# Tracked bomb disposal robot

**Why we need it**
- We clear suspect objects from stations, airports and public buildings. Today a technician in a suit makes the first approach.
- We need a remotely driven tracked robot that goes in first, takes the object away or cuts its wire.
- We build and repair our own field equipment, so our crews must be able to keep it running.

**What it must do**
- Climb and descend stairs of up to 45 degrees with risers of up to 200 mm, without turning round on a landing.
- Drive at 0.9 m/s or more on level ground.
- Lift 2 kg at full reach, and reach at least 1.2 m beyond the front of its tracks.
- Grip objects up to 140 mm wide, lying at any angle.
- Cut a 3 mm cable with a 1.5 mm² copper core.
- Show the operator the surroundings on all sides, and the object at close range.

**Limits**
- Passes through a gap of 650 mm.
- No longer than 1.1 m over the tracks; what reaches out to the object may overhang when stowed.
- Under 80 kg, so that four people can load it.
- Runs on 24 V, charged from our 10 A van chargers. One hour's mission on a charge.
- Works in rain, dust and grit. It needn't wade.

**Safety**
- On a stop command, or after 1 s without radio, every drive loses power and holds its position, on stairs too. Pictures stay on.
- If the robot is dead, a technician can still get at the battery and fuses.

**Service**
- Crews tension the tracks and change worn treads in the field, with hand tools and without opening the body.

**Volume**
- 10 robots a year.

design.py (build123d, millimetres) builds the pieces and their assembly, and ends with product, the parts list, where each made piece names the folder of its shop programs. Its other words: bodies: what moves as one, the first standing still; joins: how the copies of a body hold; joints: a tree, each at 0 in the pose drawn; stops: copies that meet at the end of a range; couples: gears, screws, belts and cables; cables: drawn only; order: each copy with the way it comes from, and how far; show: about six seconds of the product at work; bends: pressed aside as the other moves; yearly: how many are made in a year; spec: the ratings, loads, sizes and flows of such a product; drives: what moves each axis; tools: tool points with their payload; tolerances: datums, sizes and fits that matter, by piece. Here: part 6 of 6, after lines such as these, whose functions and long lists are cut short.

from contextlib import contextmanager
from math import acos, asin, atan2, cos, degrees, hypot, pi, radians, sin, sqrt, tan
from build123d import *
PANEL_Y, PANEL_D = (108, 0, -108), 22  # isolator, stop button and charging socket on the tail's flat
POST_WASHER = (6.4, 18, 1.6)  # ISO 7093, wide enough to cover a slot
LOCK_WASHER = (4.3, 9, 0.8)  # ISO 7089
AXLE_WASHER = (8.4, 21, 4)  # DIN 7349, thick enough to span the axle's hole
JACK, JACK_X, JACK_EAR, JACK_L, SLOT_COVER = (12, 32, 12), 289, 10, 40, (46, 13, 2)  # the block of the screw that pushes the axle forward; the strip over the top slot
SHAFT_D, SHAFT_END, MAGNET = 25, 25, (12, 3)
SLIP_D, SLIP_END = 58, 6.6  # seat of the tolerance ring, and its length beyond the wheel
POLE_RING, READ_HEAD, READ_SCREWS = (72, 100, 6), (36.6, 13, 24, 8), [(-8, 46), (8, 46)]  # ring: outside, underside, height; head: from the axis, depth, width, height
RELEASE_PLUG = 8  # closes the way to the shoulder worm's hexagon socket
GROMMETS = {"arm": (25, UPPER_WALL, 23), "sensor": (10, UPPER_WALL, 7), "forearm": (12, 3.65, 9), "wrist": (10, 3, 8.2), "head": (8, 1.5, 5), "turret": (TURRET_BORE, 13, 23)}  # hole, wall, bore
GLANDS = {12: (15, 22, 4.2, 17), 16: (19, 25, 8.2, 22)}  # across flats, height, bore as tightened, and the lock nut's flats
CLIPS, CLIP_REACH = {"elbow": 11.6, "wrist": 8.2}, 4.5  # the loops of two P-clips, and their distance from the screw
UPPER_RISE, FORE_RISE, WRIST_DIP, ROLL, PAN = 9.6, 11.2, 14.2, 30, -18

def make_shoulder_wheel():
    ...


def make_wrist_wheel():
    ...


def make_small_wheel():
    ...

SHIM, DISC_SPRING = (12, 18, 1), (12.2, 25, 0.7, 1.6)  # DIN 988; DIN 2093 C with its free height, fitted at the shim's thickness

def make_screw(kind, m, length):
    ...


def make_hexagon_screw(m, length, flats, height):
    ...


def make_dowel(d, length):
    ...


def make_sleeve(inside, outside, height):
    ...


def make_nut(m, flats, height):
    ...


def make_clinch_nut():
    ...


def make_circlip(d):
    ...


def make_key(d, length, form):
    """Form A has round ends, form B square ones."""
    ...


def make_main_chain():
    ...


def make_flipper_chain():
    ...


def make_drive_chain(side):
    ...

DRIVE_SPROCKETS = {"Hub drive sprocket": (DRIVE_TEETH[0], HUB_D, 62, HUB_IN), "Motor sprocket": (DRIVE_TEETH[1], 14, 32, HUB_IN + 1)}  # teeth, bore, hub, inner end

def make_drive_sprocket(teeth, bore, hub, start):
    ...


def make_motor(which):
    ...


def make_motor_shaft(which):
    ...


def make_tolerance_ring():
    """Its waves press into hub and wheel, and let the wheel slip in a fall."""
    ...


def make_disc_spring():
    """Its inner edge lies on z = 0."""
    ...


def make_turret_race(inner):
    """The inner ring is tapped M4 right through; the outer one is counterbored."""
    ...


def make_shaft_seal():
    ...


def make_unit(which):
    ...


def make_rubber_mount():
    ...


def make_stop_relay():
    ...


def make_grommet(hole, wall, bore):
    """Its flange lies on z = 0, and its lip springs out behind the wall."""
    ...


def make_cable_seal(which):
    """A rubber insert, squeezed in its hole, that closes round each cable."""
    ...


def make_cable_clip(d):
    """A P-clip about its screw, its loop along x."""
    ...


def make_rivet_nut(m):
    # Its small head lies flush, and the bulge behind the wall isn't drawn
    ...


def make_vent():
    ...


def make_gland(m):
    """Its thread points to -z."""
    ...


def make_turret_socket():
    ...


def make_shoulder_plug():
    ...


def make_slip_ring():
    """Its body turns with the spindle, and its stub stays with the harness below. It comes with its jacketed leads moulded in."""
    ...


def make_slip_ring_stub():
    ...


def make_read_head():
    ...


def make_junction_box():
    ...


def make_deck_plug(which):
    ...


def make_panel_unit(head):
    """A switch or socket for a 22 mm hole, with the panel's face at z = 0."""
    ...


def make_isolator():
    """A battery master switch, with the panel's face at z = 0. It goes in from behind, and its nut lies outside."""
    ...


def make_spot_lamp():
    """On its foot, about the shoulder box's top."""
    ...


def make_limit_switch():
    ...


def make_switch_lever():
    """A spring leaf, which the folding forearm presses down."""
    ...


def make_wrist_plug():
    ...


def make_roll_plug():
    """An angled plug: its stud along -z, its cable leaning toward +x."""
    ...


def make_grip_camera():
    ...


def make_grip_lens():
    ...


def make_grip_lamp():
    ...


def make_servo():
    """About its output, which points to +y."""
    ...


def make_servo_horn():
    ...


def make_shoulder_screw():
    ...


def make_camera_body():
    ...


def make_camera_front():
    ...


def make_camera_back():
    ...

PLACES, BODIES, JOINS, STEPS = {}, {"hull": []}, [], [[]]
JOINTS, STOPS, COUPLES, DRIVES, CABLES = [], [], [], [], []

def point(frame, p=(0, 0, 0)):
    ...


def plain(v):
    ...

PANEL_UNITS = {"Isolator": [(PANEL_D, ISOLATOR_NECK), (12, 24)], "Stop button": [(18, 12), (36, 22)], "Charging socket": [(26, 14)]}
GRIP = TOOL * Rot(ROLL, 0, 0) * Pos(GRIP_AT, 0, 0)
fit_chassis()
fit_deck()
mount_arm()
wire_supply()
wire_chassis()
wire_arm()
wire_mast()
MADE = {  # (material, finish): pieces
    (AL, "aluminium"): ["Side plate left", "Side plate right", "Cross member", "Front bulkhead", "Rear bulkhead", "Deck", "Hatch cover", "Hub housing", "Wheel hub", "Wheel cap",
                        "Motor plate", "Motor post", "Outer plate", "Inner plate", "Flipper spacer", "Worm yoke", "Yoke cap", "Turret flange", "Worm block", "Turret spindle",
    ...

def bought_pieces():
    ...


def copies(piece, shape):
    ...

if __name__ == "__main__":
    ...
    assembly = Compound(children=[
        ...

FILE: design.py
        *copies("Button screw M3x8", make_screw("Button screw", 3, 8)),  # Button screw M3x8
        *copies("Button screw M4x10", make_screw("Button screw", 4, 10)),  # Button screw M4x10
        *copies("Button screw M4x12", make_screw("Button screw", 4, 12)),  # Button screw M4x12
        *copies("Button screw M4x6", make_screw("Button screw", 4, 6)),  # Button screw M4x6
        *copies("Button screw M4x8", make_screw("Button screw", 4, 8)),  # Button screw M4x8
        *copies("Button screw M5x10", make_screw("Button screw", 5, 10)),  # Button screw M5x10
        *copies("Button screw M5x60", make_screw("Button screw", 5, 60)),  # Button screw M5x60
        *copies("Button screw M6x16", make_screw("Button screw", 6, 16)),  # Button screw M6x16
        *copies("Cable clip, elbow", make_cable_clip(CLIPS["elbow"])),  # Cable clip, elbow
        *copies("Cable clip, wrist", make_cable_clip(CLIPS["wrist"])),  # Cable clip, wrist
        *copies("Cable seal, mast", make_cable_seal("mast")),  # Cable seal, mast
        *copies("Cable seal, turret", make_cable_seal("turret")),  # Cable seal, turret
        *copies("Camera back", make_camera_back()),  # Camera back
        *copies("Camera body", make_camera_body()),  # Camera body
        *copies("Camera front", make_camera_front()),  # Camera front
        *copies("Camera screw", make_screw("Button screw", 6.35, 9.5)),  # Camera screw
        *copies("Cap screw M2.5x8", make_screw("Cap screw", 2.5, 8)),  # Cap screw M2.5x8
        *copies("Cap screw M3x10", make_screw("Cap screw", 3, 10)),  # Cap screw M3x10
        *copies("Cap screw M3x5", make_screw("Cap screw", 3, 5)),  # Cap screw M3x5
        *copies("Cap screw M3x6", make_screw("Cap screw", 3, 6)),  # Cap screw M3x6
        *copies("Cap screw M4x10", make_screw("Cap screw", 4, 10)),  # Cap screw M4x10
        *copies("Cap screw M4x12", make_screw("Cap screw", 4, 12)),  # Cap screw M4x12
        *copies("Cap screw M4x14", make_screw("Cap screw", 4, 14)),  # Cap screw M4x14
        *copies("Cap screw M4x16", make_screw("Cap screw", 4, 16)),  # Cap screw M4x16
        *copies("Cap screw M4x18", make_screw("Cap screw", 4, 18)),  # Cap screw M4x18
        *copies("Cap screw M4x20", make_screw("Cap screw", 4, 20)),  # Cap screw M4x20
        *copies("Cap screw M4x45", make_screw("Cap screw", 4, 45)),  # Cap screw M4x45
        *copies("Cap screw M4x60", make_screw("Cap screw", 4, 60)),  # Cap screw M4x60
        *copies("Cap screw M4x8", make_screw("Cap screw", 4, 8)),  # Cap screw M4x8
        *copies("Cap screw M5x10", make_screw("Cap screw", 5, 10)),  # Cap screw M5x10
        *copies("Cap screw M5x14", make_screw("Cap screw", 5, 14)),  # Cap screw M5x14
        *copies("Cap screw M5x16", make_screw("Cap screw", 5, 16)),  # Cap screw M5x16
        *copies("Cap screw M5x30", make_screw("Cap screw", 5, 30)),  # Cap screw M5x30
        *copies("Cap screw M6x10", make_screw("Cap screw", 6, 10)),  # Cap screw M6x10
        *copies("Cap screw M6x14", make_screw("Cap screw", 6, 14)),  # Cap screw M6x14
        *copies("Cap screw M8x18", make_screw("Cap screw", 8, 18)),  # Cap screw M8x18
        *copies("Charging socket", make_panel_unit(PANEL_UNITS["Charging socket"])),  # Charging socket
        *copies("Circlip 15", make_circlip(15)),  # Circlip 15
        *copies("Circlip 17", make_circlip(17)),  # Circlip 17
        *copies("Circlip 20", make_circlip(20)),  # Circlip 20
        *copies("Circlip 25", make_circlip(25)),  # Circlip 25
        *copies("Circlip 45", make_circlip(45)),  # Circlip 45
        *copies("Circlip 58", make_circlip(58)),  # Circlip 58
        *copies("Clinch nut M4", make_clinch_nut()),  # Clinch nut M4
        *copies("Contactor", make_unit("Contactor")),  # Contactor
        *copies("Converter", make_unit("Converter")),  # Converter
        *copies("Countersunk screw M2.5x8", make_screw("Countersunk screw", 2.5, 8)),  # Countersunk screw M2.5x8
        *copies("Countersunk screw M3x8", make_screw("Countersunk screw", 3, 8)),  # Countersunk screw M3x8
        *copies("Countersunk screw M4x12", make_screw("Countersunk screw", 4, 12)),  # Countersunk screw M4x12
        *copies("Countersunk screw M4x16", make_screw("Countersunk screw", 4, 16)),  # Countersunk screw M4x16
        *copies("Countersunk screw M4x20", make_screw("Countersunk screw", 4, 20)),  # Countersunk screw M4x20
        *copies("Countersunk screw M5x10", make_screw("Countersunk screw", 5, 10)),  # Countersunk screw M5x10
        *copies("Countersunk screw M5x16", make_screw("Countersunk screw", 5, 16)),  # Countersunk screw M5x16
        *copies("Countersunk screw M5x35", make_screw("Countersunk screw", 5, 35)),  # Countersunk screw M5x35
        *copies("Disc spring", make_disc_spring()),  # Disc spring
        *copies("Dowel 3x12", make_dowel(3, 12)),  # Dowel 3x12
        *copies("Dowel 4x10", make_dowel(4, 10)),  # Dowel 4x10
        *copies("Drive chain left", make_drive_chain(1)),  # Drive chain left
        *copies("Drive chain right", make_drive_chain(-1)),  # Drive chain right
        *copies("Elbow motor", make_motor("Elbow motor")),  # Elbow motor
        *copies("Elbow motor shaft", make_motor_shaft("Elbow motor")),  # Elbow motor shaft
        *copies("Finger shim", make_sleeve(*SHIM)),  # Finger shim
        *copies("Flipper chain", make_flipper_chain()),  # Flipper chain
        *copies("Flipper motor", make_motor("Flipper motor")),  # Flipper motor
        *copies("Flipper motor shaft", make_motor_shaft("Flipper motor")),  # Flipper motor shaft
        *copies("Fuse holder", make_unit("Fuse holder")),  # Fuse holder
        *copies("Gland M12", make_gland(12)),  # Gland M12
        *copies("Gland M16", make_gland(16)),  # Gland M16
        *copies("Gland nut M12", make_nut(12, GLANDS[12][3], 5)),  # Gland nut M12
        *copies("Gland nut M16", make_nut(16, GLANDS[16][3], 5)),  # Gland nut M16
        *copies("Grip motor", make_motor("Grip motor")),  # Grip motor
        *copies("Grip motor shaft", make_motor_shaft("Grip motor")),  # Grip motor shaft
        *copies("Gripper camera", make_grip_camera()),  # Gripper camera
        *copies("Gripper lamp", make_grip_lamp()),  # Gripper lamp
        *copies("Gripper lens", make_grip_lens()),  # Gripper lens
        *copies("Grommet, arm", make_grommet(*GROMMETS["arm"])),  # Grommet, arm
        *copies("Grommet, forearm", make_grommet(*GROMMETS["forearm"])),  # Grommet, forearm
        *copies("Grommet, head", make_grommet(*GROMMETS["head"])),  # Grommet, head
        *copies("Grommet, sensor", make_grommet(*GROMMETS["sensor"])),  # Grommet, sensor
        *copies("Grommet, turret", make_grommet(*GROMMETS["turret"])),  # Grommet, turret
        *copies("Grommet, wrist", make_grommet(*GROMMETS["wrist"])),  # Grommet, wrist
        *copies("Hexagon screw M5x20", make_hexagon_screw(5, 20, 8, 3.5)),  # Hexagon screw M5x20
        *copies("Hexagon screw M5x40", make_hexagon_screw(5, JACK_L, 8, 3.5)),  # Hexagon screw M5x40
        *copies("Hexagon screw M6x20", make_hexagon_screw(6, 20, 10, 4)),  # Hexagon screw M6x20
        *copies("Isolator", make_isolator()),  # Isolator
        *copies("Junction box", make_junction_box()),  # Junction box
        *copies("Key A 2x2x12", make_key(6, 12, "A")),  # Key A 2x2x12
        *copies("Key A 4x4x20", make_key(12, 20, "A")),  # Key A 4x4x20
        *copies("Key A 8x7x16", make_key(25, 16, "A")),  # Key A 8x7x16
        *copies("Key A 8x7x25", make_key(25, 25, "A")),  # Key A 8x7x25
        *copies("Key A 8x7x36", make_key(25, 36, "A")),  # Key A 8x7x36
        *copies("Key B 4x4x18", make_key(12, 18, "B")),  # Key B 4x4x18
        *copies("Limit switch", make_limit_switch()),  # Limit switch
        *copies("Magnet", make_sleeve(0, *MAGNET)),  # Magnet
        *copies("Main chain", make_main_chain()),  # Main chain
        *copies("Mast plug", make_deck_plug("Mast plug")),  # Mast plug
        *copies("Motor driver", make_unit("Motor driver")),  # Motor driver
        *copies("Motor sprocket", make_drive_sprocket(*DRIVE_SPROCKETS["Motor sprocket"])),  # Motor sprocket
        *copies("Nut M4", make_nut(4, 7, 3.2)),  # Nut M4
        *copies("Nut M5", make_nut(5, 8, 4.7)),  # Nut M5
        *copies("Pan motor", make_motor("Pan motor")),  # Pan motor
        *copies("Pan motor shaft", make_motor_shaft("Pan motor")),  # Pan motor shaft
        *copies("Panel nut", make_nut(PANEL_D, 27, 4)),  # Panel nut
        *copies("Pole ring", make_sleeve(SLIP_D + 6.05, POLE_RING[0], POLE_RING[2])),  # Pole ring
        *copies("Radio modem", make_unit("Radio modem")),  # Radio modem
        *copies("Read head", make_read_head()),  # Read head
        *copies("Rivet nut M3", make_rivet_nut(3)),  # Rivet nut M3
        *copies("Rivet nut M4", make_rivet_nut(4)),  # Rivet nut M4
        *copies("Roll motor", make_motor("Roll motor")),  # Roll motor
        *copies("Roll motor shaft", make_motor_shaft("Roll motor")),  # Roll motor shaft
        *copies("Roll plug", make_roll_plug()),  # Roll plug
        *copies("Rubber mount", make_rubber_mount()),  # Rubber mount
        *copies("Screw plug", make_screw("Set screw", RELEASE_PLUG, 8)),  # Screw plug
        *copies("Set screw M3x3", make_screw("Set screw", 3, 3)),  # Set screw M3x3
        *copies("Set screw M3x4", make_screw("Set screw", 3, 4)),  # Set screw M3x4
        *copies("Set screw M3x5", make_screw("Set screw", 3, 5)),  # Set screw M3x5
        *copies("Set screw M4x8", make_screw("Set screw", 4, 8)),  # Set screw M4x8
        *copies("Set screw M5x6", make_screw("Set screw", 5, 6)),  # Set screw M5x6
        *copies("Set screw M5x8", make_screw("Set screw", 5, 8)),  # Set screw M5x8
        *copies("Set screw M6x8", make_screw("Set screw", 6, 8)),  # Set screw M6x8
        *copies("Shaft seal", make_shaft_seal()),  # Shaft seal
        *copies("Shoulder motor", make_motor("Shoulder motor")),  # Shoulder motor
        *copies("Shoulder motor shaft", make_motor_shaft("Shoulder motor")),  # Shoulder motor shaft
        *copies("Shoulder plug", make_shoulder_plug()),  # Shoulder plug
        *copies("Shoulder screw", make_shoulder_screw()),  # Shoulder screw
        *copies("Shoulder wheel", make_shoulder_wheel()),  # Shoulder wheel
        *copies("Slip ring", make_slip_ring()),  # Slip ring
        *copies("Slip ring stub", make_slip_ring_stub()),  # Slip ring stub
        *copies("Small wheel", make_small_wheel()),  # Small wheel
        *copies("Spot lamp", make_spot_lamp()),  # Spot lamp
        *copies("Stop button", make_panel_unit(PANEL_UNITS["Stop button"])),  # Stop button
        *copies("Stop relay", make_stop_relay()),  # Stop relay
        *copies("Switch lever", make_switch_lever()),  # Switch lever
        *copies("Tilt servo", make_servo()),  # Tilt servo
        *copies("Tilt servo horn", make_servo_horn()),  # Tilt servo horn
        *copies("Tolerance ring", make_tolerance_ring()),  # Tolerance ring
        *copies("Track driver", make_unit("Track driver")),  # Track driver
        *copies("Track motor", make_motor("Track motor")),  # Track motor
        *copies("Track motor shaft", make_motor_shaft("Track motor")),  # Track motor shaft
        *copies("Turret bearing inner ring", make_turret_race(True)),  # Turret bearing inner ring
        *copies("Turret bearing outer ring", make_turret_race(False)),  # Turret bearing outer ring

        *copies("Turret motor", make_motor("Turret motor")),  # Turret motor
        *copies("Turret motor shaft", make_motor_shaft("Turret motor")),  # Turret motor shaft
        *copies("Turret plug", make_deck_plug("Turret plug")),  # Turret plug
        *copies("Turret socket", make_turret_socket()),  # Turret socket
        *copies("Vent", make_vent()),  # Vent
        *copies("Video transmitter", make_unit("Video transmitter")),  # Video transmitter
        *copies("Washer M4", make_sleeve(*LOCK_WASHER)),  # Washer M4
        *copies("Washer M6", make_sleeve(*POST_WASHER)),  # Washer M6
        *copies("Washer M8", make_sleeve(*AXLE_WASHER)),  # Washer M8
        *copies("Wrist motor", make_motor("Wrist motor")),  # Wrist motor
        *copies("Wrist motor shaft", make_motor_shaft("Wrist motor")),  # Wrist motor shaft
        *copies("Wrist plug", make_wrist_plug()),  # Wrist plug
        *copies("Wrist wheel", make_wrist_wheel()),  # Wrist wheel
    ])

product = {
    "name": "Tracked bomb disposal robot",
    "yearly": 10,
    "pieces": {name: {"folder": name.lower().replace(" ", "_"), "material": material, "finish": finish} for (material, finish), names in MADE.items() for name in names} | bought_pieces(),
    "bodies": BODIES,
    "joins": JOINS,
    "joints": JOINTS,
    "stops": STOPS,
    "couples": COUPLES,
    "bends": [["Switch lever-1", "Forearm tube-1"]],
    "drives": DRIVES,
    "tools": [{"on": "Gripper body-1", "at": plain(point(GRIP, (90, 0, 0))), "payload_kg": 2}],
    # Supply rails
    #   24 V: battery > plug > slow 100 A fuse > key isolator > contactor, in 16 mm2 (8 mm leads). Every minus returns to the bar of the fuse block.
    #     All drives at their rated torque take 36 + 24 + 13 A, and the converter 3: 76 A. At the drivers' limits they take 90 + 36 + 18 + 3 = 147 A,
    #     which pack (180 A for 30 s), fuse (a minute), isolator and contactor (150 A) bear.
    #   Charging, 10 A: socket > two-core lead > 10 A fuse > the isolator's battery side.
    #   24 V drive rail: contactor > track driver, and contactor > 10 mm2 > a fuse and a two-core lead for each motor driver:
    #     20 A on 2.5 mm2 (7.5 mm) for each pair of flippers, 10 A on 1 mm2 (6 mm) for turret and shoulder, and the same for the arm. The CAN bus has a lead of its own.
    #   12 V, 10 A: ahead of the contactor > 7.5 A fuse > converter > 10 A plug of the controller board; 4.2 A at the peaks of pan and tilt. There each branch has a fast fuse:
    #     0.75 A for the mast's camera; behind the stop relay 2.5 A for the tilt servo and 1.5 A for the pan motor; 0.75 A for stop button and both coils, and 0.5 A each for modem, video transmitter,
    #     and the gripper's camera and lamp. The converter's spare 5 A blow any of them; a diode and 1000 uF carry processor and modem meanwhile.
    #   5 V, 1 A: regulator on the controller board > its processor and the rear angle sensors.
    # Drivers and inputs
    #   Track driver: both track motors (18 A rated, 45 A limit), their brakes and encoders; a 9 mm lead each.
    #   Motor drivers, 2 x 12 A: left flippers; right flippers (6 A rated, 9 A limit, with their brakes; 5 mm leads); turret and shoulder, with its brake
    #     and the spot lamp. Each reads its motors' encoders, and the absolute sensors of the front flippers, the turret and the shoulder.
    #   Arm driver, 4 x 5 A and limited to 9 A in all, in the upper arm: elbow, with its brake, encoder, sensor and limit switch (5 mm); wrist pitch (4 mm);
    #     wrist roll and fingers, with the gripper's camera and lamp (12 cores, in 7 and 8 mm). The fingers' current limit is set on the bench to their peak, 1.2 A at most.
    #   Controller board: pan motor, tilt servo, contactor coil, CAN bus, radio modem, both cameras' pictures.
    #   All that stands on the deck plugs into the junction box: the arm by one 10 mm harness from the slip ring, the turret's motor and read head, and the mast.
    #   The stop button lies in the contactor's coil circuit, with a transistor that opens 0.5 s after the radio falls silent:
    #     either cuts the drive rail, and the spring brakes of tracks, flippers, shoulder and elbow close. Radio and video stay on.
    #     The stop relay's coil lies beside the contactor's, so that pan motor and tilt servo lose their 12 V at the same time.
    "cables": CABLES,
    # Each knuckle plate is screwed on the gripper's body with gauge pins in its two bores, and its dowel holes are reamed through both; the pair is then marked.
    "tolerances": {"together": [["Gripper body", "Knuckle plate"]]},
    "order": STEPS[0],
    "show": [
        {"move": {"right track": 240, "left track": 240, "shoulder": 70, "elbow": -45, "camera pan": 18, "camera tilt": -8}, "seconds": 1.1},
        {"move": {"shoulder": 150, "elbow": -100, "wrist pitch": -20, "wrist roll": -ROLL, "camera tilt": -22}, "seconds": 1.1},
        {"move": {"finger": -40}, "seconds": 0.5},
        {"move": {"shoulder": 110, "elbow": -90, "wrist pitch": 25, "wrist roll": 90 - ROLL, "turret": 140, "camera pan": 100, "camera tilt": 15}, "seconds": 1.2},
        {"move": {"front right flipper": 70}, "seconds": 0.4},
        {"move": {"front right flipper": 0, "turret": 60, "camera pan": 50}, "seconds": 0.5},
        {"move": {"rear right flipper": -70}, "seconds": 0.4},
        {"move": {"rear right flipper": 0, "turret": -35, "camera pan": 0}, "seconds": 0.5},
        {"move": {"rear left flipper": 70}, "seconds": 0.4},
        {"move": {"rear left flipper": 0, "turret": -130, "camera pan": -70}, "seconds": 0.5},
        {"move": {"front left flipper": -70}, "seconds": 0.4},
        {"move": {"front left flipper": 0, "turret": -70, "camera pan": -20}, "seconds": 0.5},
    ],
    "spec": {"grams": 60000, "volts": 24, "size": [None, 548, None]},
}
